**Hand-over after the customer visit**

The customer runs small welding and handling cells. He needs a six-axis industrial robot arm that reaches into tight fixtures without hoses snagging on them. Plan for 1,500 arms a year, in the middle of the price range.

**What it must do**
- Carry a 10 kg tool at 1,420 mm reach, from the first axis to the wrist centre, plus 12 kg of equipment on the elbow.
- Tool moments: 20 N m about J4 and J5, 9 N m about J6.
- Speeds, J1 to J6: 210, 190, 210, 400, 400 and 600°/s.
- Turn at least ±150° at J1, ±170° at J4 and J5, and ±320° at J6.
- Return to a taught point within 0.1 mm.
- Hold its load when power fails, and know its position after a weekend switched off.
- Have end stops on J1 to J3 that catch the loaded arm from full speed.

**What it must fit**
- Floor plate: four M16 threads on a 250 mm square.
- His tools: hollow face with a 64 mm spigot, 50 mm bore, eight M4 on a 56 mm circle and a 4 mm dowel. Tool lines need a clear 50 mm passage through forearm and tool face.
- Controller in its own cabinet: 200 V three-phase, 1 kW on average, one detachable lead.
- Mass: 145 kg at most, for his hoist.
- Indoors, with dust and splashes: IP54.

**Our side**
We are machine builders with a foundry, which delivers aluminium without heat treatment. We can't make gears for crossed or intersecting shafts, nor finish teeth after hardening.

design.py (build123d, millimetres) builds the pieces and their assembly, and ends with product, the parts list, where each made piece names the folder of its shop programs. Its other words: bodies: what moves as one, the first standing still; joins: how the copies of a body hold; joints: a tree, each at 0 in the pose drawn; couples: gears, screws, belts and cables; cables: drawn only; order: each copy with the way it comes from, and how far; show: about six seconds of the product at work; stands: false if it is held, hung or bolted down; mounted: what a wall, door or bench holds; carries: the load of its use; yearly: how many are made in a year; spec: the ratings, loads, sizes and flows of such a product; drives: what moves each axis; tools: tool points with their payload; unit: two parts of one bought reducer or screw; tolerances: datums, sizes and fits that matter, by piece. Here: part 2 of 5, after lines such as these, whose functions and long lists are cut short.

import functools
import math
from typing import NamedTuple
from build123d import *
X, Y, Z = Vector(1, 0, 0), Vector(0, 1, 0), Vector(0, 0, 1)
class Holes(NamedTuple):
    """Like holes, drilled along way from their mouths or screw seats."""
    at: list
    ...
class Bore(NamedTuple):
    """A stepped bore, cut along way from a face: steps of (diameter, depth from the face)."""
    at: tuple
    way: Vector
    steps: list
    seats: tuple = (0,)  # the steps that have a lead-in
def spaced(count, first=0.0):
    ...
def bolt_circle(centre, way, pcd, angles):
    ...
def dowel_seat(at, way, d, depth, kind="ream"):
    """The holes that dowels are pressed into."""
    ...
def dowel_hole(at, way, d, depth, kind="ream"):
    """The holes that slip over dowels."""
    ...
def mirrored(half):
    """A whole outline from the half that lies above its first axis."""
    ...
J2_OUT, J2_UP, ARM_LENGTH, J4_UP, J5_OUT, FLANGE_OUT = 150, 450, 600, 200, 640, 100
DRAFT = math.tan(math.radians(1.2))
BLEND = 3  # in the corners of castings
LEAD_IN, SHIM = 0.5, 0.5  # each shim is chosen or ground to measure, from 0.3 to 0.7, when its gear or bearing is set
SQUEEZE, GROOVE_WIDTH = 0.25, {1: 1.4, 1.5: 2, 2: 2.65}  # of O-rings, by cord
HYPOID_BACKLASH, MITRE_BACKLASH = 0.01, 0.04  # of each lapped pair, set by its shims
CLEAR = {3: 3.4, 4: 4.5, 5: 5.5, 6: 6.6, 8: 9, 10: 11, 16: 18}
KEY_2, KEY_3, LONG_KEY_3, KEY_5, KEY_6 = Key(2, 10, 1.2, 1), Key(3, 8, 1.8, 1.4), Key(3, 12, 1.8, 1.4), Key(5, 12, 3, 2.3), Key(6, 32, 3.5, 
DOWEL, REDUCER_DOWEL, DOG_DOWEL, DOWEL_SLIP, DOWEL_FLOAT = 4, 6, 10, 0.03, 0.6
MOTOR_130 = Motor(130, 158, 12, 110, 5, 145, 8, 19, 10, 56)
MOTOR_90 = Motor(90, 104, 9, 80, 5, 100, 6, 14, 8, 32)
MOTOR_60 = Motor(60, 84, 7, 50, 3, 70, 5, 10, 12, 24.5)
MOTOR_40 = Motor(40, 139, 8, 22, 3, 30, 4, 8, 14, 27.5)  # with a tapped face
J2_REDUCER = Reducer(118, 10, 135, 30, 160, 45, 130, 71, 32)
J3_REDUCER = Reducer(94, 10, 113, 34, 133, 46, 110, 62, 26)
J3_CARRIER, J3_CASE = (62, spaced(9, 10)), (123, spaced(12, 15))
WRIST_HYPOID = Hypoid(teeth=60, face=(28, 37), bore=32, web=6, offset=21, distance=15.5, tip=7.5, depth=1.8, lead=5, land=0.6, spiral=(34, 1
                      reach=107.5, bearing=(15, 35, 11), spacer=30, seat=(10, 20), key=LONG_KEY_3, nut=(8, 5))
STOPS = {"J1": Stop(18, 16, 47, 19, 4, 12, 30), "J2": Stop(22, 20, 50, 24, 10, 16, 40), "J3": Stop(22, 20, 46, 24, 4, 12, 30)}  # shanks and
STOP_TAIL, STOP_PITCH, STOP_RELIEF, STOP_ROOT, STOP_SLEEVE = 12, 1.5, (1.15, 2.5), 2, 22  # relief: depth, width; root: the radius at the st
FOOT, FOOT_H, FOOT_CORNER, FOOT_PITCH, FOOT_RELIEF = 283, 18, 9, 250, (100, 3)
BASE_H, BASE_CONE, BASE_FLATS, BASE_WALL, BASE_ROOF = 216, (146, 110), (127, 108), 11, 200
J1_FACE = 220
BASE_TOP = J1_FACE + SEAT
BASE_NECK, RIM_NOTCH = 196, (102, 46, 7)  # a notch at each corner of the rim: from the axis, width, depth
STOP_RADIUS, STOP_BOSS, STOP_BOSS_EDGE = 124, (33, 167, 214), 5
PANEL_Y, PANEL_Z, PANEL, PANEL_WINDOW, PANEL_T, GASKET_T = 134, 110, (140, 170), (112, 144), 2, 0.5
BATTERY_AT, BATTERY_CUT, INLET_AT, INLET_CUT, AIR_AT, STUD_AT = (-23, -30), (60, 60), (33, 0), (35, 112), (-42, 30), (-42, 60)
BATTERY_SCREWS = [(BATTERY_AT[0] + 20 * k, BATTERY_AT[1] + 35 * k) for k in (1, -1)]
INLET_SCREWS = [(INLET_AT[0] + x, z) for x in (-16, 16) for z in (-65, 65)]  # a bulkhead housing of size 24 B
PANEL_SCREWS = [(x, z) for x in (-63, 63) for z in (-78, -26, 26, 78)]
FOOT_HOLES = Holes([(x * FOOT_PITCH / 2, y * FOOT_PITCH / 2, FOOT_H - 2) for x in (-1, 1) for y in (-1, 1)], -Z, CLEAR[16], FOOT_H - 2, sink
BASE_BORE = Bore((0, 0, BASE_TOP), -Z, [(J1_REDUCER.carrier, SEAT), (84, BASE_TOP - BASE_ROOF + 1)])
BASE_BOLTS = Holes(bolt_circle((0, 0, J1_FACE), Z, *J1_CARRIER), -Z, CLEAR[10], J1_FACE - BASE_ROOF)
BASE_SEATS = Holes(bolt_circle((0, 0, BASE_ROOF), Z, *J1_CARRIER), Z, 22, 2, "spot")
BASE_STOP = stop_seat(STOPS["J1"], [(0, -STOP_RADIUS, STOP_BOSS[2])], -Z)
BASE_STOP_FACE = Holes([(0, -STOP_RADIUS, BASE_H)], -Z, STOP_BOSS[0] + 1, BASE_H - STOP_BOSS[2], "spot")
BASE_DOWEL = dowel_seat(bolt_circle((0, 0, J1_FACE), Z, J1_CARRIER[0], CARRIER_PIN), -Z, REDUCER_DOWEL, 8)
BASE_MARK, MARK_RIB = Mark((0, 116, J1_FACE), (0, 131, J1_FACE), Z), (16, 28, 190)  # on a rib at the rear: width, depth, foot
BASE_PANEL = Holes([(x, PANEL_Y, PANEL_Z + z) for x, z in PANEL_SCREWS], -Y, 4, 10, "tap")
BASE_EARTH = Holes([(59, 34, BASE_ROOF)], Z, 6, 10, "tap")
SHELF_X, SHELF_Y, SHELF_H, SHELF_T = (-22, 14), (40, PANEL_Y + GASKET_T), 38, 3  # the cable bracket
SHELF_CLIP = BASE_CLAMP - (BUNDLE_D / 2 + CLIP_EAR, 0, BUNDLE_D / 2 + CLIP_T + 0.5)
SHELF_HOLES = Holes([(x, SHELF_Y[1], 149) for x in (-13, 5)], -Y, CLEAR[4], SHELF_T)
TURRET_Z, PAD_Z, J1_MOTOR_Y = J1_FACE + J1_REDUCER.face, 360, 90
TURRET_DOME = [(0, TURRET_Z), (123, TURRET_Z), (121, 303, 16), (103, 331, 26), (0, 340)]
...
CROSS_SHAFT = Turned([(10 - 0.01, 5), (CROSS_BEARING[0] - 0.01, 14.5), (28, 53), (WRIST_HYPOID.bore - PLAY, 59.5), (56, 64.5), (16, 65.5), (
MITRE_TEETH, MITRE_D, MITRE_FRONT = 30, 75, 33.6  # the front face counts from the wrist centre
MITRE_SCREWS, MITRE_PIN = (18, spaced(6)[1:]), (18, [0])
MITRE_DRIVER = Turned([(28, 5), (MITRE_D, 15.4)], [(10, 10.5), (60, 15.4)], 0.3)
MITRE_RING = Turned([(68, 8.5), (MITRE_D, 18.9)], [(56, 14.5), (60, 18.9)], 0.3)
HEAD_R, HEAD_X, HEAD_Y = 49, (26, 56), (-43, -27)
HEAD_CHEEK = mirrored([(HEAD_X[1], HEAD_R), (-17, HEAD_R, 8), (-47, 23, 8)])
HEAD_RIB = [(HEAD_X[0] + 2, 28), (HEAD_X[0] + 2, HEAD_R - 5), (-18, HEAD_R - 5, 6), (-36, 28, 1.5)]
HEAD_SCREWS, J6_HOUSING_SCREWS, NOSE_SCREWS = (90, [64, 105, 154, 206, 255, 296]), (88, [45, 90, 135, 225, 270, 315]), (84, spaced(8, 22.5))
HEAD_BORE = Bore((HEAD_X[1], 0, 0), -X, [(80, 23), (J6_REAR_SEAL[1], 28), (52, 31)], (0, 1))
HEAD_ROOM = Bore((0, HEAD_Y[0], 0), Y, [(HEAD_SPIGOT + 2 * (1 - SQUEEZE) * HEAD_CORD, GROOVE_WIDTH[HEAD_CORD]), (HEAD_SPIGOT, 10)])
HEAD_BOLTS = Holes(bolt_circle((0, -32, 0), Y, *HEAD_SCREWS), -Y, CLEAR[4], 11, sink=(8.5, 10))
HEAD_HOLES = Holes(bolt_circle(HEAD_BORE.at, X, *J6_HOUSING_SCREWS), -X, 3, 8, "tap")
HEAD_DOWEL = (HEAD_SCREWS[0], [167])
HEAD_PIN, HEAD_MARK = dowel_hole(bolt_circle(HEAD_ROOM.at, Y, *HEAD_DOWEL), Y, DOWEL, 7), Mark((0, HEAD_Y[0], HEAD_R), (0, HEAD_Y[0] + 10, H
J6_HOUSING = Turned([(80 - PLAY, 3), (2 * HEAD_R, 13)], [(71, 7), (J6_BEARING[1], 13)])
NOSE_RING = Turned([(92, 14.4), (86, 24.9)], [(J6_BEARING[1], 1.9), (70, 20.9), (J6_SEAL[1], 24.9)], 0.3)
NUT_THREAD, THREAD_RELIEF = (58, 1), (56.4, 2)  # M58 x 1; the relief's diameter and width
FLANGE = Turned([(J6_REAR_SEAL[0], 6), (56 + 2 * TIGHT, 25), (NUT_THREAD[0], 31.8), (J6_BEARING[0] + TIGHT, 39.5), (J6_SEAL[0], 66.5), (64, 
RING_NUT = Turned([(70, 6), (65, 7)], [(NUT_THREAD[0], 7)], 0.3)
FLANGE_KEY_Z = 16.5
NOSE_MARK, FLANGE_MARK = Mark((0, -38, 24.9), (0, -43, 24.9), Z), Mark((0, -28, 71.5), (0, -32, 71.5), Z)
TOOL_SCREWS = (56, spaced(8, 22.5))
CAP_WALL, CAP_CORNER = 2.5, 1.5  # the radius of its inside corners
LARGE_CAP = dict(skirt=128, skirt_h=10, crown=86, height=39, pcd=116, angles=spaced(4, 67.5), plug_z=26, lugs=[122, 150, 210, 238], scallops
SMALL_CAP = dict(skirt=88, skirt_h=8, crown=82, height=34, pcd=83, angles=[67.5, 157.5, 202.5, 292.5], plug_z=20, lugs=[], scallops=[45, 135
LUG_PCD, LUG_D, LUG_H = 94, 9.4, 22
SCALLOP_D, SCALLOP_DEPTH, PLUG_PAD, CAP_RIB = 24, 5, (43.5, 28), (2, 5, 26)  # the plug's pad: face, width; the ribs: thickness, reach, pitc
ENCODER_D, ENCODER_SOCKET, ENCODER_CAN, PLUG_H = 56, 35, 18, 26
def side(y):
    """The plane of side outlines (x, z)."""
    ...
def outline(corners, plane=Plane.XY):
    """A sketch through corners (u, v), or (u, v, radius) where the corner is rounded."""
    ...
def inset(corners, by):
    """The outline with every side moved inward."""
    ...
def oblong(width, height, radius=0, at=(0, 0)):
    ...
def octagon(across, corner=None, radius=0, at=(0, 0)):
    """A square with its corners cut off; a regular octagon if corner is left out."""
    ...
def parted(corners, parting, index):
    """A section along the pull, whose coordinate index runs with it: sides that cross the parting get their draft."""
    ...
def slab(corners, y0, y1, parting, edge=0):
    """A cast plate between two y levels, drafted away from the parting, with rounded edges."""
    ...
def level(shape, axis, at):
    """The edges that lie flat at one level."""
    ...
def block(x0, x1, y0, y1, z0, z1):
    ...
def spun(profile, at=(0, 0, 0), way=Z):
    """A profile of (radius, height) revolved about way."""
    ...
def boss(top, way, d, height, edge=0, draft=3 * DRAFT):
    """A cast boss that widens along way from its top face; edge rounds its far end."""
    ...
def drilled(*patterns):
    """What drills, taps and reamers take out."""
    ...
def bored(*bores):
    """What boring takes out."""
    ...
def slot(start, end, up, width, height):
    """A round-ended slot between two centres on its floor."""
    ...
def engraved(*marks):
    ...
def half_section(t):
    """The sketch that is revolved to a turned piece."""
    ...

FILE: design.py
def flank(module, teeth, backlash, steps=6):
    """(radius, half angle of the tooth) from root to tip of a 20 degree involute."""
    pitch, pressure = module * teeth / 2, math.radians(20)
    base, root = pitch * math.cos(pressure), pitch - 1.25 * module
    half = (math.pi / 2 - backlash / module) / teeth + math.tan(pressure) - pressure
    radii = [root + 2.25 * module * k / steps for k in range(steps + 1)]
    return [(r, half - math.tan(a := math.acos(min(base / r, 1))) + a) for r in radii]


def tooth_gaps(gear):
    """The sketch of all that the hob takes away; a tooth stands on +x."""
    line, edges, step = flank(gear.module, gear.teeth, gear.backlash), [], 2 * math.pi / gear.teeth
    spot = lambda r, a: Vector(r * math.cos(a), r * math.sin(a), gear.start)
    for k in range(gear.teeth):
        down = [spot(r, k * step + a) for r, a in reversed(line)]
        up = [spot(r, (k + 1) * step - a) for r, a in line]
        beyond = spot(gear.tip / 2 + gear.module, (k + 0.5) * step)
        edges.append([Edge.make_spline(down), Edge.make_line(down[-1], up[0]), Edge.make_spline(up), Edge.make_line(up[-1], beyond), Edge.make_line(beyond, down[0])])
    return [Face(Wire(gap)) for gap in edges]


def keyway(bore, key):
    reach = bore / 2 + key.in_hub
    return outline(oblong(reach, key.width, at=(reach / 2, 0)))


def key_seat(shaft, key, z):
    """The round-ended pocket for a key, on the +x side of a shaft."""
    with BuildPart() as pocket:
        with BuildSketch(Plane.YZ.offset(shaft / 2 - key.in_shaft)):
            with Locations((0, z)):
                SlotOverall(key.length, key.width, rotation=90)
        extrude(amount=key.width)
    return pocket.part


def groove_size(cord):
    """Depth and width of an O-ring's groove."""
    return (1 - SQUEEZE) * cord, GROOVE_WIDTH[cord]


def ring_groove(d, cord, z):
    """The groove for an O-ring that seals on the diameter d."""
    depth, width = groove_size(cord)
    return spun(oblong(2 * depth, width, at=(d / 2, z)))


def hexagon(across):
    return [(p.X, p.Y) for p in bolt_circle((0, 0, 0), Z, across / math.cos(math.pi / 6), spaced(6))]


def hex_socket(across, z):
    return outline(hexagon(across), Plane.XY.offset(z))


def on_face(z, circle, way, *hole, **more):
    """A bolt circle on an end face of a turned piece."""
    return Holes(bolt_circle((0, 0, z), Z, *circle), way, *hole, **more)


# ================================================================ castings and covers
def pedestal(less, z0, z1):
    """The base's cone with its four flats, less a wall."""
    at = lambda pair, z: pair[0] + (pair[1] - pair[0]) * (z - FOOT_H) / (BASE_H - FOOT_H) - less
    with BuildPart() as cone:
        revolve(outline([(0, z0), (at(BASE_CONE, z0), z0), (at(BASE_CONE, z1), z1, 5), (0, z1)], Plane.XZ), Axis.Z)
        loft([outline(oblong(2 * at(BASE_FLATS, z), 2 * at(BASE_FLATS, z)), Plane.XY.offset(z)) for z in (z0 - 1, z1 + 1)], ruled=True, mode=Mode.INTERSECT)
    return cone.part


@functools.cache
def base_skin():
    with BuildPart() as skin:
        extrude(outline(octagon(FOOT, FOOT_CORNER, 4)), FOOT_H, taper=2)
        add(pedestal(0, FOOT_H - 1, BASE_H))
        fillet([e for e in level(skin.part, Z, FOOT_H) if max(abs((e @ 0.5).X), abs((e @ 0.5).Y)) < BASE_FLATS[0] + 1], 5)
        back, width, depth = RIM_NOTCH
        for turn in spaced(4, 45):
            extrude(outline(oblong(30, width, 3, (back + 15, 0)), Plane.XY.offset(BASE_H - depth).rotated((0, 0, turn))), depth + 1, taper=-10, mode=Mode.SUBTRACT)
        add(boss((0, 0, BASE_TOP), -Z, BASE_NECK, 12))
        add(boss(BASE_STOP[0].at[0], -Z, STOP_BOSS[0], STOP_BOSS[2] - STOP_BOSS[1], STOP_BOSS_EDGE))
        extrude(outline(oblong(29, 30, at=(0, -110)), Plane.XY.offset(STOP_BOSS[1])), STOP_BOSS[2] - STOP_BOSS[1] - 3, taper=2)
        extrude(outline(oblong(PANEL[0] + 12, 60, at=(0, PANEL_Y - 24)), Plane.XY.offset(FOOT_H - 1)), PANEL_Z + PANEL[1] / 2 - 14, taper=1.2)
        width, depth, foot = MARK_RIB
        extrude(outline(oblong(width, depth, 3, (0, BASE_MARK.end[1] - depth / 2)), Plane.XY.offset(foot)), J1_FACE - foot, taper=1.2)
    return skin.part


def base_room():
    """The cored hollow; the wall is thicker behind the connector plate."""
    with BuildPart() as room:
        add(pedestal(BASE_WALL, -4, BASE_ROOF))
        add(block(-150, 150, PANEL_Y - 20, 150, -5, BASE_H), mode=Mode.SUBTRACT)
    return room.part


def panel_window():
    return Solid.extrude(outline(oblong(*PANEL_WINDOW, 11, (0, PANEL_Z)), side(PANEL_Y + 10)), -Y * 56)


def make_base():
    with BuildPart() as base:
        add(base_skin())
        add(base_room(), mode=Mode.SUBTRACT)
        add(block(-90, 90, PANEL_Y, 150, FOOT_H + 6, BASE_H), mode=Mode.SUBTRACT)
        for turn in (0, 90):  # leaves four feet
            Box(FOOT + 2, FOOT_RELIEF[0], 2 * FOOT_RELIEF[1], rotation=(0, 0, turn), mode=Mode.SUBTRACT)
        add(panel_window(), mode=Mode.SUBTRACT)
        add(bored(BASE_BORE), mode=Mode.SUBTRACT)
        add(drilled(FOOT_HOLES, BASE_BOLTS, BASE_SEATS, BASE_STOP_FACE, BASE_DOWEL, BASE_PANEL, BASE_EARTH) + engraved(BASE_MARK), mode=Mode.SUBTRACT)
        for holes in BASE_STOP:
            add(drilled(holes), mode=Mode.SUBTRACT)
    return base.part


@functools.cache
def turret_skin():
    pad = parted([(-36, -60, 8), (31, -60, 4), (31, -30), (68, -30, 4), (68, 146, 3), (58, 156, 3), (-58, 156, 3), (-68, 146, 3), (-68, -22, 10)], 0, 1)
    neck = lambda nose, r: parted([(-33, -59, 8), (28, -59, 4), (62, -20, 10), (62, nose, r), (-62, nose, r), (-62, -20, 10)], 0, 1)
    with BuildPart() as skin:
        revolve(outline(TURRET_DOME, Plane.XZ), Axis.Z)
        add(block(-60, 60, -130, -115, TURRET_Z, PAD_Z), mode=Mode.SUBTRACT)  # a flat to clamp on
        loft([outline(neck(nose, r), Plane.XY.offset(z)) for z, nose, r in ((292, 118, 58), (312, 130, 56), (PAD_Z - 10, 151, 14))], ruled=True)
        add(Solid.extrude(outline(pad, Plane.XY.offset(PAD_Z - 20)), Z * 20) & Solid.extrude(outline(PAD_SECTION, Plane.YZ.offset(-80)), X * 160))
        add(slab(CHEEK, *CHEEK_Y, 0, 3))
        fillet(skin.edges(Select.NEW), BLEND)
        add(slab(TURRET_TAIL, -15, 15, 0))
        fillet(skin.edges(Select.NEW), BLEND / 2)
        add(boss(J2_CARRIER_BORE.at, Y, J2_REDUCER.carrier + 18, 5))
        add([slab(oblong(22, 26, 4, (x, z)), 80, y, 0) for x, y, z in FORK_HOLES.at])
        fillet(skin.edges(Select.NEW), BLEND)
        add([boss(p, Y, J2_STOP_BOSS, -J2_BOSS_Y, draft=DRAFT) for p in J2_STOPS[0].at])
        add(slab(DOG_PAD, -DOG[0][1] - 2, DOG[0][1] + 2, 0, 3).split(Plane.XY.offset(TURRET_Z)))
        add([slab(oblong(10, 16, 2, (30, 286)), 100, 124, 0), slab(oblong(8, 22, 2, (229, J2_UP)), -54, 0, 0)])  # two small cast pads
    return skin.part


def cheek_pocket(reach=140):
    """The cored recess round the J2 motor, with the lower stop's boss on its floor."""
    with BuildPart() as pocket:
        loft([outline(inset(CHEEK_POCKET, -(y - J2_MOTOR_Y) * DRAFT), side(y)) for y in (J2_MOTOR_Y + 3, reach)], ruled=True)
        add(boss(J2_STOPS[0].at[1] + Y * STOPS["J2"].seat, -Y, J2_STOP_BOSS, 20), mode=Mode.SUBTRACT)
    return pocket.part


J2_MOTOR_SEAT = oblong(MOTOR_130.frame + 4, MOTOR_130.frame + 4, 17, (J2_OUT, J2_UP))


def make_turret():
    with BuildPart() as turret:
        add(turret_skin())
        add(cheek_pocket(), mode=Mode.SUBTRACT)
        extrude(outline(J2_MOTOR_SEAT, side(J2_MOTOR_Y)), 4, dir=Y, mode=Mode.SUBTRACT)
        add(bored(TURRET_BORE, J2_MOTOR_BORE), mode=Mode.SUBTRACT)
        add(bored(TURRET_SEAL, J1_MOTOR_BORE, J2_CARRIER_BORE), mode=Mode.SUBTRACT)
        add(drilled(TURRET_HOLES, TURRET_DOWEL, DOME_HOLES, J1_MOTOR_HOLES, J2_MOTOR_HOLES, CHEEK_BOLTS, CHEEK_DOWEL, DOG_HOLES, DOG_SEAT, EYE_HOLE, SLING_HOLE,
                    BRACKET_HOLES, FORK_HOLES, FAR_FORK_HOLES, PAD_HOLE, J1_GREASE) + engraved(CHEEK_MARK), mode=Mode.SUBTRACT)
        for holes in zip(J1_OUTLET, J2_OUTLET, J2_STOPS):
            add(drilled(*holes), mode=Mode.SUBTRACT)
    return turret.part


def arm_beam(wall):
    """The lower arm's beam: flat toward the motors, full and round on the far side."""
    sections = []
    for z, half, far in ARM_ROWS:
        w, near = half - wall, ARM_NEAR - wall
        corners = [(ARM_TAPER - w, far + wall, 11 - wall / 2), (w - ARM_TAPER, far + wall, 11 - wall / 2), (w - 0.2, near, 4), (0.2 - w, near, 4)]
        if wall and 0 < z < ARM_LENGTH:
            sections.append(outline(corners, Plane.XY.offset(z)))
        elif not wall:
            sections.append(outline([*corners[:2], (w, ARM_PARTING), *corners[2:], (-w, ARM_PARTING)], Plane.XY.offset(z)))
    with BuildPart() as beam:
        loft(sections)
    return beam.part


@functools.cache
def arm_skin():
    with BuildPart() as skin:
        add(arm_beam(0))
        for z, r, far in ARM_HUBS:
            deep = ARM_FACE - far
            add(spun([(0, 0), (r, 0), (r + 1, ARM_FACE - ARM_PARTING), (r - 5, deep - 3, 13), (r / 2, deep, 60), (0, deep)], (0, ARM_FACE, z), -Y))
            fillet(skin.edges(Select.NEW), 5)
        for z, way, inner, outer, half in ARM_LUGS:
            arc = lambda r, angles: [(p.X, p.Z, 3) for p in bolt_circle((0, 0, z), Y, 2 * r, angles)]
            angles = [way + half * k / 3 for k in range(-3, 4)]
            lug = arc(outer, angles) + arc(inner, angles[::-1])
            loft([outline(lug, side(LUG_Y)), outline(inset(lug, -1.5), side(ARM_NEAR - 3))], ruled=True)
        add([boss(p, Y, 18, 16) for p in ARM_CLIPS.at + ARM_EARTH.at])
        fillet(skin.edges(Select.NEW), BLEND)
        add(slab(oblong(32, 10, 2, (0, 3 - ARM_HUBS[0][1])), ARM_PARTING - 8, ARM_PARTING + 10, ARM_PARTING))  # the gate's pad
    return skin.part


def arm_room():
    """The cored hollow with its three round core holes and two harness slots."""
    with BuildPart() as room:
        add(arm_beam(ARM_WALL))
        add(block(-100, 100, -200, -100, *ARM_ROOM), mode=Mode.INTERSECT)
        add([boss(Vector(p) + Y * 20, -Y, 18, 20) for p in ARM_CLIPS.at + ARM_EARTH.at], mode=Mode.SUBTRACT)
        add([boss((0, ARM_NEAR + 25, z), -Y, CORE_HOLE_D - 3, 38) for z in CORE_HOLES])
        add([slab(oblong(HARNESS_SLOT[1], HARNESS_SLOT[0], 14, (HARNESS_X, z)), -210, -170, -170) for z in HARNESS_SLOTS])
    return room.part


def make_lower_arm():
    with BuildPart() as arm:
        add(arm_skin())
        add(arm_room(), mode=Mode.SUBTRACT)
        add(bored(ARM_J2_BORE, ARM_J3_BORE), mode=Mode.SUBTRACT)
        add(drilled(ARM_J2_HOLES, ARM_J3_HOLES, ARM_DOWELS, ARM_CLIPS, ARM_EARTH, ARM_SIDE_HOLE, ARM_GREASE) + engraved(*ARM_MARKS), mode=Mode.SUBTRACT)
    return arm.part


def drum_section(x, across, corner, radius, neck):
    """A rounded octagon whose two lower sides sweep into the neck."""
    crown = parted(octagon(across, corner, radius, (0, J4_UP)), PLATE_Y[1], 0)[:7]
    far, near = [(y, J4_UP - across + corner + abs(y), NECK_BLEND) for y in neck]
    return outline([*crown, far, *[(y, NECK_FOOT) for y in neck], near], Plane.YZ.offset(x))


def drum():
    """The J4 drum with its tapered nose and its neck."""
    (rear, *_), (crease, *_), (front, *_) = DRUM
    profile = slab(NECK_SIDE, -90, 90, PLATE_Y[1])
    with BuildPart() as body:
        loft([drum_section(*row) for row in DRUM], ruled=True)
        fillet([e for e in level(body.part, X, crease) if e.center().Z > NECK_FOOT + 1], DRUM_ROUND)
        add(profile, mode=Mode.INTERSECT)
        for (start, end), radius in zip(((rear, crease), (crease, front)), NECK_EDGES):
            cut = [e for e in body.edges() if start + 0.1 < e.center().X < end - 0.1 and e.center().Z > NECK_FOOT + 1 and profile.shell().distance_to(e.center()) < 0.01]
            fillet([e for e in cut if all(abs(v.Y - PLATE_Y[1]) > 0.01 for v in e.vertices())], radius)
    return body.part


def elbow_plan(corners, z):
    return outline(parted(corners, PLATE_Y[1], 1), Plane.XY.offset(z))


def shoulder_section(z, by, rear, draft):
    corners = parted([(max(x, rear), y, max(r - by, GEARBOX[0][2])) for x, y, r in inset(GEARBOX, by)], PLATE_Y[1], 1)
    return outline([(x + abs(y - PLATE_Y[1]) * draft * (x < J4_PINION_AT[0]), y, *r) for x, y, *r in corners], Plane.XY.offset(z))


def gearbox():
    """The case of the J4 spur pair, with a shoulder that rounds over toward the neck."""
    with BuildPart() as case:
        extrude(elbow_plan(GEARBOX, GEARBOX_Z), SHOULDER[0][0] - GEARBOX_Z, dir=Z)
        loft([shoulder_section(*row) for row in SHOULDER])
    return case.part


def top_pad():
    run, rise = TOP_PAD_SLOPE
    with BuildPart() as pad:
        extrude(outline(TOP_PAD, Plane.XY.offset(TOP_PAD_Z)), rise, dir=-Z, taper=-math.degrees(math.atan(run / rise)))
        fillet(level(pad.part, Z, TOP_PAD_Z), BLEND / 2)
    return pad.part


@functools.cache
def elbow_skin():
    parting = PLATE_Y[1]
    with BuildPart() as skin:
        add(gearbox())
        add(drum())
        fillet(skin.edges(Select.NEW), 4)
        add(top_pad())
        fillet(skin.edges(Select.NEW), 2)
        add(slab(ELBOW_PLATE, *PLATE_Y, parting, 3))
        add(slab(NECK_POCKET, -90, parting - 2, -90, 4), mode=Mode.SUBTRACT)
        add(slab(RAIL, parting - 2, RAIL_Y, parting - 2))
        add(slab(oblong(MOTOR_90.frame + 4, MOTOR_90.frame + 4, 10), parting - 1, J3_MOTOR_Y, parting - 1))
        add(slab(oblong(16, 66, 6, (DRUM_PAD_HOLES.at[0][0], J4_UP + 3)), 76, DRUM_PAD_HOLES.at[0][1], parting, BLEND / 2))
        fillet(skin.edges(Select.NEW), 2)
        add(boss(J3_CARRIER_BORE.at, Y, J3_REDUCER.carrier + 7, 5))
        add(slab(CLIP_WEDGE, CLIP_WEDGE_Y, PLATE_Y[0] + 4, parting, 2).split(Plane(ELBOW_CLIP.at[0], z_dir=ELBOW_CLIP.way)))
        add([boss(p, Y, 18, 4) for p in COUPLING_CLIP.at])
        add([boss(p, -Y, 19, 55) for p in RAIL_HOLES.at])
        add(spun([(0, 0), (14.5, 0, BLEND / 2), (15.5, 18), (0, 18)], SIGHT_GLASS.at[0], -Y))
        fillet(skin.edges(Select.NEW), 2)
        add([boss(p, -Y, 17, 5) for p in J4_DRAIN.at + GEARBOX_SIDE_HOLE.at] + [boss(J3_STOP[0].at[0], Y, *J3_STOP_BOSS)])
        fillet(skin.edges(Select.NEW), BLEND / 2)
    return skin.part


def make_elbow_housing():
    with BuildPart() as housing:
        add(elbow_skin())
        add(bored(J4_BORE, J3_MOTOR_BORE, J4_MOTOR_POCKET), mode=Mode.SUBTRACT)
        add(bored(DRUM_BORE, DRUM_SEAL, J3_CARRIER_BORE, J4_PINION_BORE), mode=Mode.SUBTRACT)
        for holes in zip(J3_OUTLET, J4_FILLER, J3_STOP):
            add(drilled(*holes), mode=Mode.SUBTRACT)
        add(slot(*[(J4_SEAL_PLATE_X, NOTCH_Y, z) for z in NOTCH_Z], -X, NOTCH_W, 30), mode=Mode.SUBTRACT)
        add(drilled(J3_MOTOR_HOLES, ELBOW_BOLTS, ELBOW_DOWEL, ELBOW_CLIP, COUPLING_CLIP, ELBOW_WAYS, J4_SEAL_HOLES, J4_COVER_HOLES, J4_CAP_HOLES, GEARBOX_HOLES, GEARBOX_DOWELS,
                    TOP_PAD_HOLES, DRUM_PAD_HOLES, SIGHT_GLASS, J4_DRAIN, GEARBOX_SIDE_HOLE, RAIL_HOLES, SLANT_HOLE) + engraved(J3_MARK, *DRUM_MARKS), mode=Mode.SUBTRACT)
    return housing.part

def forearm_section(x, far, corner, less=0):
    half = [(LID_TOP, LID_FLAT + 2, 4), (LID_Y + 3, FOREARM_HALF, 3), (far, FOREARM_HALF, corner)]
    return outline(inset(parted(mirrored(half), FOREARM_PARTING, 0), less), Plane.YZ.offset(x))


@functools.cache
def forearm_skin():
    """Forearm and cover as one body."""
    with BuildPart() as skin:
        loft([forearm_section(*row) for row in FOREARM_ROWS], ruled=True)
    return skin.part


def forearm_room(reach=60):
    half = FOREARM_HALF - FOREARM_WALL
    rows = [(ROOT_X[1], -63, 12)] + [(x + 2, far, 12) for x, far, _ in FOREARM_ROWS[1:4]] + [(WRIST_MOTOR_X + 2, FOREARM_ROWS[-1][1], 12)]
    with BuildPart() as room:
        loft([outline(mirrored([(reach, half - 2), (FOREARM_PARTING, half), (far + FOREARM_WALL, half - 0.5, r)]), Plane.YZ.offset(x)) for x, far, r in rows], ruled=True)
        add(block(WRIST_MOTOR_X, GEAR_FLOOR_X, -90, reach, -37, 37), mode=Mode.SUBTRACT)  # the motors' pad
        add([spun([(0, -5), (LID_BOSS_R, -5), (LID_BOSS_R, 18, 5), (0, 18)], p, -Y) for p in LID_HOLES.at], mode=Mode.SUBTRACT)
        add([boss(Vector(p) + Z * 13, -Z, 14, 12) for p in BELLY_HOLES.at], mode=Mode.SUBTRACT)
        add(boss(Vector(LINER_SCREW.at[0]) + Z * 17, -Z, 12, 16), mode=Mode.SUBTRACT)
    return room.part


def forearm_bridge():
    """Bridge and ribs. Between bridge and root a window takes the cover's bosses and lets the cable tie in."""
    with BuildPart() as bridge:
        with BuildSketch(Plane.YZ.offset(ROOT_X[1])):
            add(outline(BRIDGE))
            add(outline(BRIDGE_ARCH), mode=Mode.SUBTRACT)
        extrude(amount=BRIDGE_X[1] - ROOT_X[1], dir=X)
        add(block(ROOT_X[1], BRIDGE_X[0], SEAT_Y, 60, -60, 60), mode=Mode.SUBTRACT)
    return bridge.part


def make_forearm():
    with BuildPart() as forearm:
        add(forearm_skin())
        add(block(ROOT_X[1], 600, SEAT_Y, 60, -60, 60), mode=Mode.SUBTRACT)
        add(block(STEP_X, PANEL_END + 0.5, LOW_SEAT_Y, 60, -60, 60), mode=Mode.SUBTRACT)
        add(block(STEP_X, 600, BEAM_Y, 60, -60, 60), mode=Mode.SUBTRACT)
        add(forearm_room(), mode=Mode.SUBTRACT)
        add(forearm_bridge())
        extrude(outline(GEAR_POCKET, Plane.YZ.offset(GEAR_FLOOR_X)), WRIST_X - GEAR_FLOOR_X, dir=X, mode=Mode.SUBTRACT)
        add(bored(ROOT_BORE, *WRIST_MOTOR_BORES), mode=Mode.SUBTRACT)
        add(bored(*[Bore((WRIST_MOTOR_X, y, z), X, [(MOTOR_40.spigot, MOTOR_40.spigot_h)]) for y, z in WRIST_MOTORS]), mode=Mode.SUBTRACT)  # lead-ins for the O-rings
        extrude(outline(CHANNEL, ROOT), ROOT_HOLES.depth, dir=X, mode=Mode.SUBTRACT)
        add(drilled(ROOT_HOLES, ROOT_PIN, WRIST_MOTOR_HOLES, WRIST_HOLES, FOREARM_DOWELS, LID_HOLES, PANEL_HOLES, BELLY_HOLES, LINER_SCREW) + engraved(ROOT_MARK), mode=Mode.SUBTRACT)
    return forearm.part


LID_GRIP = COVER_T + FOAM_GAP
LID_BOLTS = Holes([Vector(p) + Y * LID_GRIP for p in LID_HOLES.at], -Y, CLEAR[4], LID_GRIP, sink=(8.5, 9))
PANEL_BOLTS = Holes([Vector(p) + Y * LID_GRIP for p in PANEL_HOLES.at], -Y, CLEAR[4], LID_GRIP)


def cover_prism(start, end, less=0):
    """The cover's outline, or one so much smaller, between two x."""
    return Solid.extrude(forearm_section(start, *FOREARM_ROWS[3][1:], less), X * (end - start))


def forearm_cover_skin():
    plan = [(ROOT_X[1] + 0.5, LID_Y), (LID_X - COVER_T, LID_Y), (LID_X - COVER_T, BEAM_Y - COVER_T, FOAM_T - FOAM_GAP), (PANEL_END, BEAM_Y - COVER_T), (PANEL_END, BEAM_Y),
            (LID_X, BEAM_Y, 3), (LID_X, 60), (ROOT_X[1] + 0.5, 60)]
    with BuildPart() as skin:
        add(cover_prism(ROOT_X[0], WRIST_X))
        extrude(outline(plan), 60, both=True, mode=Mode.INTERSECT)
        add([boss(p, Y, LID_PAD_D, FOAM_GAP) for p in LID_HOLES.at + PANEL_HOLES.at])
    return skin.part


def forearm_cover_room():
    """The hollow between the screws' bosses, behind a rib at the root. The rib presses the gasket, and a lip hides it."""
    rail, rib = FOREARM_HALF - FOAM_W, ROOT_X[1] + FOAM_GAP
    section = mirrored([(LID_TOP - COVER_T, LID_FLAT - 1, 3), (LID_Y + 3.5, rail, 3), (LID_Y - 1, rail)])
    with BuildPart() as room:
        extrude(outline(section, Plane.YZ.offset(LID_X - COVER_T)), LID_X - 2 * COVER_T - rib, dir=-X)
        add([boss(p, Y, 2 * LID_BOSS_R, 20, draft=0) for p in LID_HOLES.at], mode=Mode.SUBTRACT)
        add([cover_prism(rib, rib + COVER_T, FOAM_W), cover_prism(ROOT_X[1], rib, LID_LIP)])
        add(cover_prism(rib, rib + COVER_T, LID_LIP).split(Plane((rib + FOAM_T - FOAM_GAP, LID_Y, 0), z_dir=-X - Y)))  # the rib's lead-in
    return room.part


LINER_BORE = Bore((LID_X, 0, 0), -X, [(LINER.inside[0][0], COVER_T + 1)])


def make_forearm_cover():
    with BuildPart() as cover:
        add(forearm_cover_skin())
        add(forearm_cover_room(), mode=Mode.SUBTRACT)
        add(bored(LINER_BORE) + drilled(LID_BOLTS, PANEL_BOLTS), mode=Mode.SUBTRACT)
    return cover.part


def gasket_window():
    """What the gasket leaves open: the forearm's mouth between the screws' bosses, and the arch at the root."""
    start, end, half = ROOT_X[1] + FOAM_T, WRIST_MOTOR_X + 3, FOREARM_HALF - FOAM_W
    with BuildPart() as window:
        add(block(start, end, LOW_SEAT_Y, SEAT_Y + FOAM_T, -half, half))
        add([boss((x, LID_TOP, z), -Y, 2 * LID_BOSS_R, 90, draft=0) for x, _, z in LID_HOLES.at + PANEL_HOLES.at], mode=Mode.SUBTRACT)
        add(cover_prism(ROOT_X[1], start, FOAM_W))
    return window.part


def make_forearm_gasket():
    """Drawn at its free thickness, and notched for the cover's pads."""
    notch = LID_PAD_D + 0.5
    seam = [(ROOT_X[1], 60), (ROOT_X[1], SEAT_Y), (STEP_X, SEAT_Y), (STEP_X, LOW_SEAT_Y), (WRIST_X, LOW_SEAT_Y)]
    with BuildPart() as gasket:
        add(cover_prism(ROOT_X[1], PANEL_END).split(side(SEAT_Y + FOAM_T)))
        add(cover_prism(ROOT_X[1], PANEL_END, LID_LIP))
        extrude(outline(seam + [(x + FOAM_T, y + FOAM_T, (FOAM_T - FOAM_GAP) * ((x, y) == seam[2])) for x, y in reversed(seam)]), 60, both=True, mode=Mode.INTERSECT)
        add(gasket_window(), mode=Mode.SUBTRACT)
        add([slot((x, y, z), (x, y, 2 * z), Y, notch, FOAM_T) for x, y, z in LID_HOLES.at + PANEL_HOLES.at], mode=Mode.SUBTRACT)
        for x, y, z in PANEL_HOLES.at:
            with Locations((x + LID_PAD_D, y, z + math.copysign(notch / 2, z))):
                Box(2 * LID_PAD_D, 2 * FOAM_T, 2 * notch, mode=Mode.SUBTRACT)
    return gasket.part


def wrist_skin():
    flange = mirrored([(BEAM_Y, WRIST_R, 5), (FOREARM_ROWS[-1][1], WRIST_R, 5)])
    with BuildPart() as skin:
        extrude(outline(flange, Plane.YZ.offset(WRIST_X)), WRIST_FLANGE_T, dir=X)
        extrude(outline(WRIST_BEAM, Plane.YZ.offset(WRIST_X)), J5_OUT - WRIST_X, dir=X)
        fillet(skin.edges(Select.NEW), BLEND / 2)
        with BuildSketch(side(WRIST_BOSS)):
            with Locations((J5_OUT, 0)):
                Circle(WRIST_R)
        extrude(amount=WRIST_BOSS - WRIST_FAR)
    return skin.part


WRIST_RECESSES = [Bore((J5_OUT, WRIST_BOSS + 7, 0), -Y, [(2 * WRIST_R + 3, 7)]), Bore((J5_OUT, WRIST_FAR - 10, 0), Y, [(2 * WRIST_R + 3, 10)])]


def make_wrist_housing():
    with BuildPart() as housing:
        add(wrist_skin())
        add(bored(*WRIST_RECESSES, *WRIST_PINION_BORES), mode=Mode.SUBTRACT)
        add(bored(J5_BORE), mode=Mode.SUBTRACT)
        add(bored(GEAR_ROOM), mode=Mode.SUBTRACT)
        add(drilled(WRIST_PINION_WAYS, WRIST_BOLTS, WRIST_PINS, WRIST_CAP_HOLES, J5_RETAINER_HOLES, WRIST_COVER_HOLES, *WRIST_OIL) + engraved(WRIST_MARK), mode=Mode.SUBTRACT)
    return housing.part


def head_skin():
    with BuildPart() as skin:
        extrude(outline(HEAD_CHEEK, side(HEAD_Y[0])), HEAD_Y[1] - HEAD_Y[0], dir=Y)
        with BuildSketch(Plane.YZ.offset(HEAD_X[0])):
            with BuildLine():
                ThreePointArc((0, -HEAD_R), (HEAD_R, 0), (0, HEAD_R))
                Polyline((0, HEAD_R), (HEAD_Y[0], HEAD_R), (HEAD_Y[0], -HEAD_R), (0, -HEAD_R))
            make_face()
        extrude(amount=HEAD_X[1] - HEAD_X[0])
        fillet(skin.edges(Select.NEW), BLEND)
        for up in (1, -1):
            rib = [(x, up * z, *r) for x, z, *r in HEAD_RIB]
            loft([outline(rib, side(HEAD_Y[1])), outline(inset(rib, 2), side(HEAD_Y[1] + 4))], ruled=True)
    return skin.part


def make_wrist_head():
    with BuildPart() as head:
        add(head_skin())
        add(bored(HEAD_BORE), mode=Mode.SUBTRACT)
        add(bored(HEAD_ROOM), mode=Mode.SUBTRACT)
        add(drilled(HEAD_BOLTS, HEAD_PIN, HEAD_HOLES) + engraved(HEAD_MARK), mode=Mode.SUBTRACT)
    return head.part


def make_j4_motor_cover():
    """One sheet: the face, and a band that hangs on its lower edge and is bent round the motor."""
    t, (rear, floor), (front, _), inner = SKIRT_T, SKIRT[0], SKIRT[1], inset(SKIRT, SKIRT_T)
    face = [(rear, floor + 2 * t), (front, floor + 2 * t), *SKIRT[2:]]
    fold = [(SKIRT_Y[0], floor), (SKIRT_Y[1] + t, floor, 2 * t), (SKIRT_Y[1] + t, floor + 3 * t), (SKIRT_Y[1], floor + 3 * t), (SKIRT_Y[1], floor + t, t), (SKIRT_Y[0], floor + t)]
    band = [(front - 3 * t, floor), (*SKIRT[1], 2 * t), (*SKIRT[2], t), (*SKIRT[3], 2 * t), SKIRT[4],
            (inner[4][0], SKIRT[4][1]), (*inner[3], t), (*inner[2], 2 * t), (*inner[1], t), (front - 3 * t, floor + t)]
    with BuildPart() as cover:
        extrude(outline(face, side(SKIRT_Y[1])), t, dir=Y)
        extrude(outline(fold, Plane.YZ.offset(rear)), front - 2 * t - rear, dir=X)
        extrude(outline(band, side(SKIRT_Y[0])), SKIRT_Y[1] - SKIRT_Y[0] - t, dir=Y)
        with BuildSketch(side(SKIRT_Y[1] + t)):
            for x, z, d in SKIRT_HOLES:
                with Locations((x, z)):
                    Circle(d / 2)
            add(outline(SKIRT_VENT))
        extrude(amount=t, mode=Mode.SUBTRACT)
        add(drilled(Holes(SKIRT_FRONT.at, X, CLEAR[4], t)), mode=Mode.SUBTRACT)
    return cover.part


def make_cable_bracket():
    """An angle on the connector plate, which carries the harness's clamp below J1"""
    t, (end, heel), low = SHELF_T, SHELF_Y, SHELF_CLIP.Z - SHELF_T
    section = [(end, low), (heel, low, 2 * t), (heel, low + SHELF_H), (heel - t, low + SHELF_H), (heel - t, low + t, t), (end, low + t)]
    with BuildPart() as bracket:
        extrude(outline(section, Plane.YZ.offset(SHELF_X[0])), SHELF_X[1] - SHELF_X[0], dir=X)
        add(drilled(SHELF_HOLES, Holes([SHELF_CLIP], -Z, CLEAR[6], t)), mode=Mode.SUBTRACT)
    return bracket.part


def make_cable_post():
    """An angle on the turret, which holds the harness above J1."""
    t, (leg, toe), foot = POST_T, POST_Y, PAD_Z + BRACKET_T
    section = [(toe, foot), (leg, foot, 2 * t), (leg, foot + POST_H), (leg - t, foot + POST_H), (leg - t, foot + t, t), (toe, foot + t)]
    with BuildPart() as post:
        extrude(outline(section, Plane.YZ.offset(POST_X[0])), POST_X[1] - POST_X[0], dir=X)
        add(drilled(Holes([(x, y, foot) for x, y, _ in BRACKET_HOLES.at], Z, CLEAR[6], t), Holes([(x, leg, z) for x, z in [POST_CLIP, *POST_TIES]], -Y, CLEAR[6], t)), mode=Mode.SUBTRACT)
    return post.part


def make_stop_dog():
    with BuildPart() as dog:
        extrude(outline(DOG), DOG_T, dir=Z)
        add(drilled(DOG_BOLTS, DOG_PIN) + engraved(DOG_MARK), mode=Mode.SUBTRACT)
    return dog.part


def cap_body(cap, wall):
    """An encoder cap's outside, or with a wall its inside: a low skirt with wells for four screws, and a scalloped crown with lugs, ribs and a pad for the plug."""
    scallop = SCALLOP_D / 2 + wall
    with BuildPart() as body:
        for across, height, taper in ((cap["skirt"], cap["skirt_h"], 2), (cap["crown"], cap["height"], 3)):
            extrude(outline(inset(octagon(across, radius=7 - wall), wall)), height - wall, taper=taper)
            fillet(level(body.part, Z, height - wall), CAP_CORNER + CAP_WALL - wall)
        for root in [w for f in body.faces().filter_by(Plane.XY) for w in f.inner_wires()]:
            fillet(root.edges(), CAP_CORNER + wall)
        pad = extrude(outline(inset(oblong(16, PLUG_PAD[1], 3, (PLUG_PAD[0] - 8, 0)), wall)), cap["height"] - 1 - wall, taper=1.5, mode=Mode.PRIVATE)
        add(pad.fillet(CAP_CORNER, level(pad, Z, cap["height"] - 1 - wall)))
        for p in bolt_circle((0, 0, LUG_H - wall), Z, cap["crown"] + SCALLOP_D - 2 * SCALLOP_DEPTH, cap["scallops"]):
            add(spun([(0, 0), (scallop, 0, CAP_CORNER + wall), (scallop + 3 * DRAFT * cap["height"], cap["height"]), (0, cap["height"])], p), mode=Mode.SUBTRACT)
            fillet(body.edges(Select.NEW), CAP_WALL / 2)
        for p in bolt_circle((0, 0, CAP_WALL - wall), Z, cap["pcd"], cap["angles"]):
            well = outline(oblong(40, 9 + 2 * wall, 4.2 + wall, (15.5 - wall, 0)), Plane(p, Vector(p.X, p.Y), Z))
            extrude(well, cap["height"], taper=-2, mode=Mode.SUBTRACT)
        for p in bolt_circle((0, 0, 0), Z, LUG_PCD, cap["lugs"]):
            if wall:
                add(boss(p, Z, LUG_D - 1.5, cap["skirt_h"]), mode=Mode.SUBTRACT)
            else:
                add(boss(p + Z * LUG_H, -Z, LUG_D, LUG_H - CAP_WALL))
        thickness, reach, pitch = CAP_RIB
        for turn in cap["ribs"] * (not wall):
            for y in (-pitch / 2, pitch / 2):
                loft([outline(oblong(length, width, at=(cap["crown"] / 2 - 3 + length / 2, y)), Plane.XY.offset(z).rotated((0, 0, turn)))
                      for z, length, width in ((cap["skirt_h"] - 1, reach + 3, thickness + 1), (cap["height"] - 6, 2, thickness))], ruled=True)
    return body.part


def cap_holes(cap):
    """For the skirt's screws, the lugs' screws and the plug."""
    return (on_face(CAP_WALL, (cap["pcd"], cap["angles"]), -Z, CLEAR[4], CAP_WALL), on_face(LUG_H, (LUG_PCD, cap["lugs"]), -Z, CLEAR[3], LUG_H),
            Holes([(PLUG_PAD[0], 0, cap["plug_z"])], -X, 16, 6))


def cap_pins(cap):
    """What the mould's pins leave free for the screws; the long ones have draft."""
    skirt, lugs, _ = cap_holes(cap)
    return drilled(skirt) + [spun([(0, 0), (lugs.d / 2, 0), (lugs.d / 2 + DRAFT * LUG_H, LUG_H), (0, LUG_H)], p, -Z) for p in lugs.at]


def encoder_cap(cap):
    with BuildPart() as shell:
        add(cap_body(cap, 0))
        add(cap_body(cap, CAP_WALL), mode=Mode.SUBTRACT)
        add(cap_pins(cap) + drilled(cap_holes(cap)[-1]), mode=Mode.SUBTRACT)
    return shell.part


def make_large_encoder_cap():
    return encoder_cap(LARGE_CAP)


def make_small_encoder_cap():
    return encoder_cap(SMALL_CAP)


# ================================================================ turned pieces and gears
TUBE_HOLES = on_face(0, TUBE_SCREWS, Z, CLEAR[4], 5)
J3_RING_HOLES = on_face(0, J3_CARRIER, Z, CLEAR[8], J3_RING.outside[0][1])
CENTRE_GEAR_HOLES = on_face(9, CENTRE_SCREWS, -Z, CLEAR[5], 9, sink=(10, 6))
J4_HUB_HOLES, J4_SLEEVE_HOLES = on_face(53.5, J4_STACK, -Z, CLEAR[6], 49), on_face(0, J4_STACK, Z, CLEAR[6], 28.5)
J4_HUB_DOWELS = [dowel_seat(bolt_circle((0, 0, J4_HUB.outside[k][1]), Z, *pin), way, DOWEL, 6) for k, pin, way in ((0, J4_REAR_PIN, Z), (-1, J4_STACK_PIN, -Z))]
J4_SEAL_PLATE_HOLES = on_face(4.2, J4_SEAL_SCREWS, Z, CLEAR[4], 2.8, sink=(7.5, 4.2))
J5_RETAINER_BOLTS = on_face(3.2, J5_RETAINER_SCREWS, Z, CLEAR[3], 1.7, sink=(6, 3.2))
WRIST_COVER_BOLTS = on_face(16.5, WRIST_COVER_SCREWS, -Z, CLEAR[3], 13)
J5_HUB_HOLES, J5_HUB_RING_HOLES = on_face(HUB_FACE, HEAD_SCREWS, Z, 4, 6, "tap through"), on_face(HUB_BACK, RING_SCREWS, -Z, 4, 6, "tap")
J5_HUB_ACCESS = on_face(HUB_FACE, (J5_RETAINER_SCREWS[0], spaced(8)), Z, 6, 6)  # the retainer's screws go in through these, outside the head's O-ring
J5_HUB_DOWELS = dowel_seat(bolt_circle((0, 0, HUB_FACE), Z, *HEAD_DOWEL), Z, DOWEL, 6, "ream through"), dowel_seat(bolt_circle((0, 0, HUB_BACK), Z, *RING_PIN), -Z, DOWEL, 5)
CROSS_SHAFT_HOLES, CROSS_SHAFT_END = on_face(59.5, RING_SCREWS, Z, 4, 5, "tap through"), on_face(5, MITRE_SCREWS, Z, 4, 11, "tap")
CROSS_SHAFT_DOWELS = dowel_seat(bolt_circle((0, 0, 5), Z, *MITRE_PIN), Z, DOWEL, 6), dowel_seat(bolt_circle((0, 0, 59.5), Z, *RING_PIN), Z, DOWEL, 5, "ream through")
MITRE_BOLTS, MITRE_PIN_HOLE = on_face(10.5, MITRE_SCREWS, -Z, CLEAR[4], 10.5), dowel_hole(bolt_circle((0, 0, 10.5), Z, *MITRE_PIN), -Z, DOWEL, 10.5, "ream through")
SPANNER_HOLES = on_face(0, (64, spaced(4)), Z, 3, 3, "ream")
J6_HOUSING_BOLTS, J6_HOUSING_HOLES = on_face(9.5, J6_HOUSING_SCREWS, -Z, CLEAR[3], 6.5, sink=(6, 3.5)), on_face(13, NOSE_SCREWS, -Z, 3, 6.5, "tap")
NOSE_BOLTS = on_face(14.4, NOSE_SCREWS, -Z, CLEAR[3], 14.4, sink=(6.5, 10.5))
TOOL_HOLES, TOOL_DOWEL = on_face(71.5, TOOL_SCREWS, -Z, 4, 8, "tap"), on_face(71.5, (TOOL_SCREWS[0], [90]), -Z, 4, 6, "ream")


def turned(shape, *holes):
    with BuildPart() as piece:
        revolve(half_section(shape), Axis.Z)
        if holes:
            add(drilled(*holes), mode=Mode.SUBTRACT)
    return piece.part


def spur_gear(blank, teeth, key=None, holes=()):
    with BuildPart() as gear:
        revolve(half_section(blank), Axis.Z)
        add([Solid.extrude(gap, Z * (teeth.end - teeth.start)) for gap in tooth_gaps(teeth)], mode=Mode.SUBTRACT)
        if key:
            extrude(keyway(blank.inside[0][0], key), blank.outside[-1][1], mode=Mode.SUBTRACT)
        if holes:
            add(drilled(*holes), mode=Mode.SUBTRACT)
    return gear.part


def mitre_flank():
    """The flank that looks along +y, of the tooth on +x: points on the back cone from root to tip, seen from the cone's apex."""
    root2 = math.sqrt(2)
    return [Vector(r / root2 * math.cos(a * root2), r / root2 * math.sin(a * root2), r / root2 - MITRE_D) for r, a in flank(MITRE_D / MITRE_TEETH, MITRE_TEETH * root2, MITRE_BACKLASH / 2)]


def mitre_gap():
    """One tooth gap of a straight mitre gear whose cone has its apex at the origin."""
    near = mitre_flank()
    far = [Vector(p.X, -p.Y, p.Z).rotate(Axis.Z, 360 / MITRE_TEETH) for p in near]
    beyond = Vector(MITRE_D / 2 + 5, 0, 5 - MITRE_D / 2).rotate(Axis.Z, 180 / MITRE_TEETH)
    wire = lambda f: Wire([Edge.make_spline([p * f for p in near[::-1]]), Edge.make_line(near[0] * f, far[0] * f), Edge.make_spline([p * f for p in far]),
                           Edge.make_line(far[-1] * f, beyond * f), Edge.make_line(beyond * f, near[-1] * f)])
    return Solid.make_loft([wire(0.74), wire(1.2)], True)


def mitre_gear(blank):
    """A straight mitre gear; its teeth end at a turned rim and a flat front."""
    front, r = blank.outside[-1][1], MITRE_D / 2
    apex, slope = front + MITRE_FRONT, math.tan(math.pi / 4 - math.atan(0.97 * math.sqrt(2) / MITRE_TEETH))
    with BuildPart() as gear:
        revolve(half_section(blank), Axis.Z)
        revolve(outline([(r - 4, apex - (r - 4) * slope), (r + 3, apex - (r + 3) * slope), (r + 3, apex)], Plane.XZ), Axis.Z, mode=Mode.SUBTRACT)
        with Locations((0, 0, apex)):
            with PolarLocations(0, MITRE_TEETH):
                add(mitre_gap(), mode=Mode.SUBTRACT)
    return gear.part


def make_cable_tube():
    return turned(CABLE_TUBE, TUBE_HOLES)


def stop_pin(stop):
    (depth, width), r, root = STOP_RELIEF, stop.stem / 2, stop.seat + stop.collar
    with BuildPart() as pin:
        revolve(half_section(stop.blank), Axis.Z)
        fillet([e for e in level(pin.part, Z, root) if abs(e.radius - r) < 0.01], STOP_ROOT)
        add(spun(oblong(2 * depth, width, at=(stop.thread / 2, STOP_TAIL - width / 2))), mode=Mode.SUBTRACT)
        extrude(hex_socket(stop.flats, 0), stop.seat + stop.height, mode=Mode.INTERSECT)
    return pin.part


def make_j1_stop_pin():
    return stop_pin(STOPS["J1"])


def make_j2_stop_pin():
    return stop_pin(STOPS["J2"])


def make_j3_stop_pin():
    return stop_pin(STOPS["J3"])


def make_j3_pressure_ring():
    return turned(J3_RING, J3_RING_HOLES)


def make_centre_gear():
    return spur_gear(CENTRE_GEAR, CENTRE_TEETH, holes=[CENTRE_GEAR_HOLES])


def make_j1_pinion():
    return spur_gear(J1_PINION, J1_PINION_TEETH, KEY_6)


def channelled(shape, *holes):
    """A ring of the J4 stack, with the cable channel in its bore."""
    with BuildPart() as ring:
        add(turned(shape, *holes))
        extrude(outline(CHANNEL), shape.outside[-1][1], dir=Z, mode=Mode.SUBTRACT)
    return ring.part


def make_j4_hub():
    return channelled(J4_HUB, J4_HUB_HOLES, *J4_HUB_DOWELS)


def make_j4_sleeve():
    return channelled(J4_SLEEVE, J4_SLEEVE_HOLES)


def make_j4_seal_plate():
    with BuildPart() as plate:
        add(turned(J4_SEAL_PLATE, J4_SEAL_PLATE_HOLES))
        add(ring_groove(*J4_GROOVE), mode=Mode.SUBTRACT)
        for turn in (0, 90):
            with Locations((0, 0, J4_SEAL_PLATE.inside[1][1])):
                Box(J4_SPIGOT + 2, CROWN_GAP, CROWN_GAP, rotation=(0, 0, turn), align=(Align.CENTER, Align.CENTER, Align.MIN), mode=Mode.SUBTRACT)
    return plate.part


def make_j4_inner_spacer():
    return turned(J4_SPACERS[0])


def make_j4_outer_spacer():
    return turned(J4_SPACERS[1])


def make_wrist_inner_spacer():
    return turned(WRIST_SPACERS[0])


def make_wrist_outer_spacer():
    return turned(WRIST_SPACERS[1])


def make_j4_spur_gear():
    return spur_gear(J4_WHEEL, J4_WHEEL_TEETH, KEY_5)


def make_j4_motor_pinion():
    return spur_gear(J4_PINION, J4_PINION_TEETH, KEY_3)


def make_j5_spur_gear():
    return spur_gear(J5_WHEEL, J5_WHEEL_TEETH, LONG_KEY_3)


def make_j6_spur_gear():
    return spur_gear(J6_WHEEL, J6_WHEEL_TEETH, LONG_KEY_3)


def make_wrist_motor_pinion():
    return spur_gear(WRIST_PINION, WRIST_PINION_TEETH, KEY_2)


def make_liner():
    return turned(LINER, LINER_HOLE)


def make_wrist_cover():
    with BuildPart() as cover:
        add(turned(WRIST_COVER, WRIST_COVER_BOLTS))
        add(ring_groove(*COVER_GROOVE), mode=Mode.SUBTRACT)
    return cover.part


def make_j5_retainer():
    return turned(J5_RETAINER, J5_RETAINER_BOLTS)


def make_j5_hub():
    d, start, width = CIRCLIP_GROOVE
    with BuildPart() as hub:
        add(turned(J5_HUB, J5_HUB_HOLES, J5_HUB_ACCESS, J5_HUB_RING_HOLES, *J5_HUB_DOWELS))
        with Locations((0, 0, start + width / 2)):
            Cylinder(d / 2, width, mode=Mode.SUBTRACT)
    return hub.part


def make_cross_shaft():
    return turned(CROSS_SHAFT, CROSS_SHAFT_HOLES, CROSS_SHAFT_END, *CROSS_SHAFT_DOWELS)

def make_mitre_gear():
    with BuildPart() as gear:
        add(mitre_gear(MITRE_DRIVER))
        add(drilled(MITRE_BOLTS, MITRE_PIN_HOLE), mode=Mode.SUBTRACT)
    return gear.part


def make_hollow_mitre_gear():
    with BuildPart() as gear:
        add(mitre_gear(MITRE_RING))
        extrude(keyway(MITRE_RING.inside[0][0], LONG_KEY_3), MITRE_RING.inside[0][1], mode=Mode.SUBTRACT)
    return gear.part


def make_j6_bearing_housing():
    return turned(J6_HOUSING, J6_HOUSING_BOLTS, J6_HOUSING_HOLES)


def make_nose_ring():
    with BuildPart() as ring:
        add(turned(NOSE_RING, NOSE_BOLTS))
        add(engraved(NOSE_MARK), mode=Mode.SUBTRACT)
    return ring.part


def make_ring_nut():
    return turned(RING_NUT, SPANNER_HOLES)


def make_tool_flange():
    (d, width), shoulder = THREAD_RELIEF, FLANGE.outside[2][1]
    with BuildPart() as flange:
        add(turned(FLANGE, TOOL_HOLES, TOOL_DOWEL))
        add(spun(oblong(width, width, at=((d + width) / 2, shoulder - width / 2))), mode=Mode.SUBTRACT)
        add([key_seat(MITRE_RING.inside[0][0], LONG_KEY_3, FLANGE_KEY_Z), *engraved(FLANGE_MARK)], mode=Mode.SUBTRACT)
    return flange.part


# ================================================================ flat pieces
class Flat(NamedTuple):
    """Cut from sheet: rim is a list of corners or a diameter, holes are (x, y, diameter), windows are lists of corners."""
    rim: object
    thickness: float
    holes: list
    windows: list = []


def ring_of(circle, d):
    return [(p.X, p.Y, d) for p in bolt_circle((0, 0, 0), Z, *circle)]


CONNECTOR_PLATE = Flat(oblong(*PANEL, 5), PANEL_T, [(*p, CLEAR[4]) for p in PANEL_SCREWS + INLET_SCREWS + BATTERY_SCREWS] + [(*AIR_AT, 12.4), (*STUD_AT, CLEAR[6])]
                       + [(x, z - PANEL_Z, SHELF_HOLES.d) for x, _, z in SHELF_HOLES.at], [oblong(*BATTERY_CUT, 3, BATTERY_AT), oblong(*INLET_CUT, 3, INLET_AT)])
CONNECTOR_GASKET = Flat(oblong(*PANEL, 5), GASKET_T, [(*p, CLEAR[4]) for p in PANEL_SCREWS], [oblong(*PANEL_WINDOW, 11)])
HARNESS_BRACKET = Flat(BRACKET, BRACKET_T, [(x, y, CLEAR[6]) for x, y, _ in BRACKET_HOLES.at] + [(*BRACKET_CLIP, 6)])
J4_REAR_COVER = Flat(octagon(REAR_COVER[0], radius=20), REAR_COVER[2], ring_of(J4_COVER_SCREWS, CLEAR[4]) + [(0, 0, REAR_COVER[1])])
J4_BEARING_PLATE = Flat(J4_CAP[0], J4_CAP[2], ring_of(J4_CAP_SCREWS, CLEAR[4]) + [(0, 0, J4_CAP[1])])
WRIST_BEARING_PLATE = Flat(WRIST_CAP, WRIST_CAP_T, [(*p, CLEAR[4]) for p in WRIST_CAP_SCREWS] + [(*p, WRIST_CAP_HOLE) for p in WRIST_PINIONS])
# Each wrist ring shim is ground to the thickness measured in its own wrist, within 0.005, which is 0.004 of backlash.
WRIST_RING_SHIM = Flat(2 * WRIST_HYPOID.face[0], SHIM, ring_of(RING_SCREWS, CLEAR[4]) + ring_of(RING_PIN, CLEAR[4]) + [(0, 0, WRIST_HYPOID.bore + 0.4)])


def flat(sheet):
    with BuildPart() as piece:
        with BuildSketch():
            if isinstance(sheet.rim, list):
                add(outline(sheet.rim))
            else:
                Circle(sheet.rim / 2)
            for x, y, d in sheet.holes:
                with Locations((x, y)):
                    Circle(d / 2, mode=Mode.SUBTRACT)
            for window in sheet.windows:
                add(outline(window), mode=Mode.SUBTRACT)
        extrude(amount=sheet.thickness, dir=Z)
    return piece.part


def make_connector_plate():
    return flat(CONNECTOR_PLATE)


def make_connector_gasket():
    return flat(CONNECTOR_GASKET)


def make_harness_bracket():
    return flat(HARNESS_BRACKET)


def make_j4_rear_cover():
    return flat(J4_REAR_COVER)


def make_j4_bearing_plate():
    return flat(J4_BEARING_PLATE)


def make_wrist_bearing_plate():
    return flat(WRIST_BEARING_PLATE)


def make_wrist_ring_shim():
    return flat(WRIST_RING_SHIM)


J4_MOTOR_Z = GEARBOX_Z - J4_PLATE_T
J4_NUT_POCKET = Bore((*J4_PINION_AT, GEARBOX_Z), -Z, [(24, 5)])
J4_MOTOR_BORE = Bore((*J4_MOTOR_AT, J4_MOTOR_Z), Z, [(MOTOR_60.spigot, 4), (30, J4_PLATE_T + 1)])
J4_MOTOR_HOLES = Holes(bolt_circle(J4_MOTOR_BORE.at, Z, MOTOR_60.pcd, spaced(4, 45)), Z, 5, J4_PLATE_T, "tap through")
J4_PLATE_BOLTS = Holes([(*p, J4_MOTOR_Z + 5.5) for p in J4_PLATE_SCREWS], Z, CLEAR[5], J4_PLATE_T - 5.5, sink=(9.5, 5.5))
J4_PLATE_PINS = dowel_hole([(*p, J4_MOTOR_Z) for p in J4_PLATE_DOWELS], Z, DOWEL, J4_PLATE_T, "ream through")


def make_j4_motor_plate():
    with BuildPart() as plate:
        extrude(outline(J4_PLATE, Plane.XY.offset(J4_MOTOR_Z)), J4_PLATE_T)
        add(bored(J4_MOTOR_BORE, J4_NUT_POCKET), mode=Mode.SUBTRACT)
        add(drilled(J4_MOTOR_HOLES, J4_PLATE_BOLTS, J4_PLATE_PINS, SKIRT_SIDE, SKIRT_FRONT), mode=Mode.SUBTRACT)
    return plate.part


# ================================================================ bought units
# Servo motors: flange face on z = 0, shaft toward +z, sockets toward +x, on the smallest toward -z.
MOTOR_CAP = {MOTOR_130: LARGE_CAP, MOTOR_90: SMALL_CAP}
MOTOR_KEY = {MOTOR_130: KEY_6, MOTOR_90: KEY_5, MOTOR_60: KEY_3, MOTOR_40: KEY_2}
MOTOR_CORD = {MOTOR_130: 2, MOTOR_90: 2, MOTOR_60: 1, MOTOR_40: 1}
END_SCREW = {MOTOR_130: 8, MOTOR_90: 5, MOTOR_60: 4, MOTOR_40: 3}
POWER_SOCKET = {MOTOR_130: (82, 0, -139), MOTOR_90: (47, 0, -32), MOTOR_60: (33, 0, -61), MOTOR_40: (-9.5, 0, -MOTOR_40.length - ENCODER_CAN)}
BRAKE_THREADS = {MOTOR_130: [Holes([(72, 0, -31)], -X, 12, 6, "tap through", pitch=1)]}  # the largest motor's brake has a socket of its own
BRAKE_PLUG = (35, 18, 34)  # height, diameter, spout
MOTOR_BEARING = {MOTOR_130: (25, 47, 12), MOTOR_90: (17, 30, 7), MOTOR_60: (15, 24, 5), MOTOR_40: (10, 19, 5)}


def stack(m):
    """Where the laminations of a motor begin and end, and the radius of its air gap"""
    return -0.62 * m.length, -m.flange - 0.09 * m.length, 0.27 * m.frame


def brake_face(m):
    return -0.72 * m.length


def encoder_room(m):
    return min(0.32 * m.frame, ENCODER_D / 2 - 3)  # radius


def encoder_socket(m):
    """Mouth and outward direction of the M12 socket."""
    if m in MOTOR_CAP:
        return Vector(ENCODER_SOCKET, 0, -m.length - MOTOR_CAP[m]["plug_z"]), X
    return (Vector(m.frame / 2 - 1, 0, -m.length - ENCODER_CAN / 2), X) if m == MOTOR_60 else (Vector(9.5, 0, -m.length - ENCODER_CAN), -Z)


def power_thread(m):
    """The socket for the three phases and earth, and on the smaller motors for the brake."""
    return Holes([POWER_SOCKET[m]], Z if m == MOTOR_40 else -X, *((20, 6) if m in MOTOR_CAP else (12, 8)), "tap through", pitch=1)


def motor_threads(m):
    if m == MOTOR_40:
        return [on_face(0, (m.pcd, (0, 180)), -Z, m.screw, m.flange, "tap through")]
    if m in MOTOR_CAP:
        cap = MOTOR_CAP[m]
        return [on_face(-m.length, (cap["pcd"], [-a for a in cap["angles"]]), Z, 4, 9, "tap through"), on_face(-m.length, (LUG_PCD, cap["lugs"]), Z, 3, 9, "tap through"),
                power_thread(m), *BRAKE_THREADS.get(m, [])]
    return [power_thread(m)]


def encoder_threads(m):
    """The smallest motor has both its sockets in its metal end cover."""
    mouth, out = encoder_socket(m)
    return [Holes([mouth], -out, 12, 8, "tap through", pitch=1)] + [power_thread(m)] * (m == MOTOR_40)


def shaft_thread(m):
    return [Holes([(0, 0, m.tip)], -Z, END_SCREW[m], 2.5 * END_SCREW[m], "tap through")]
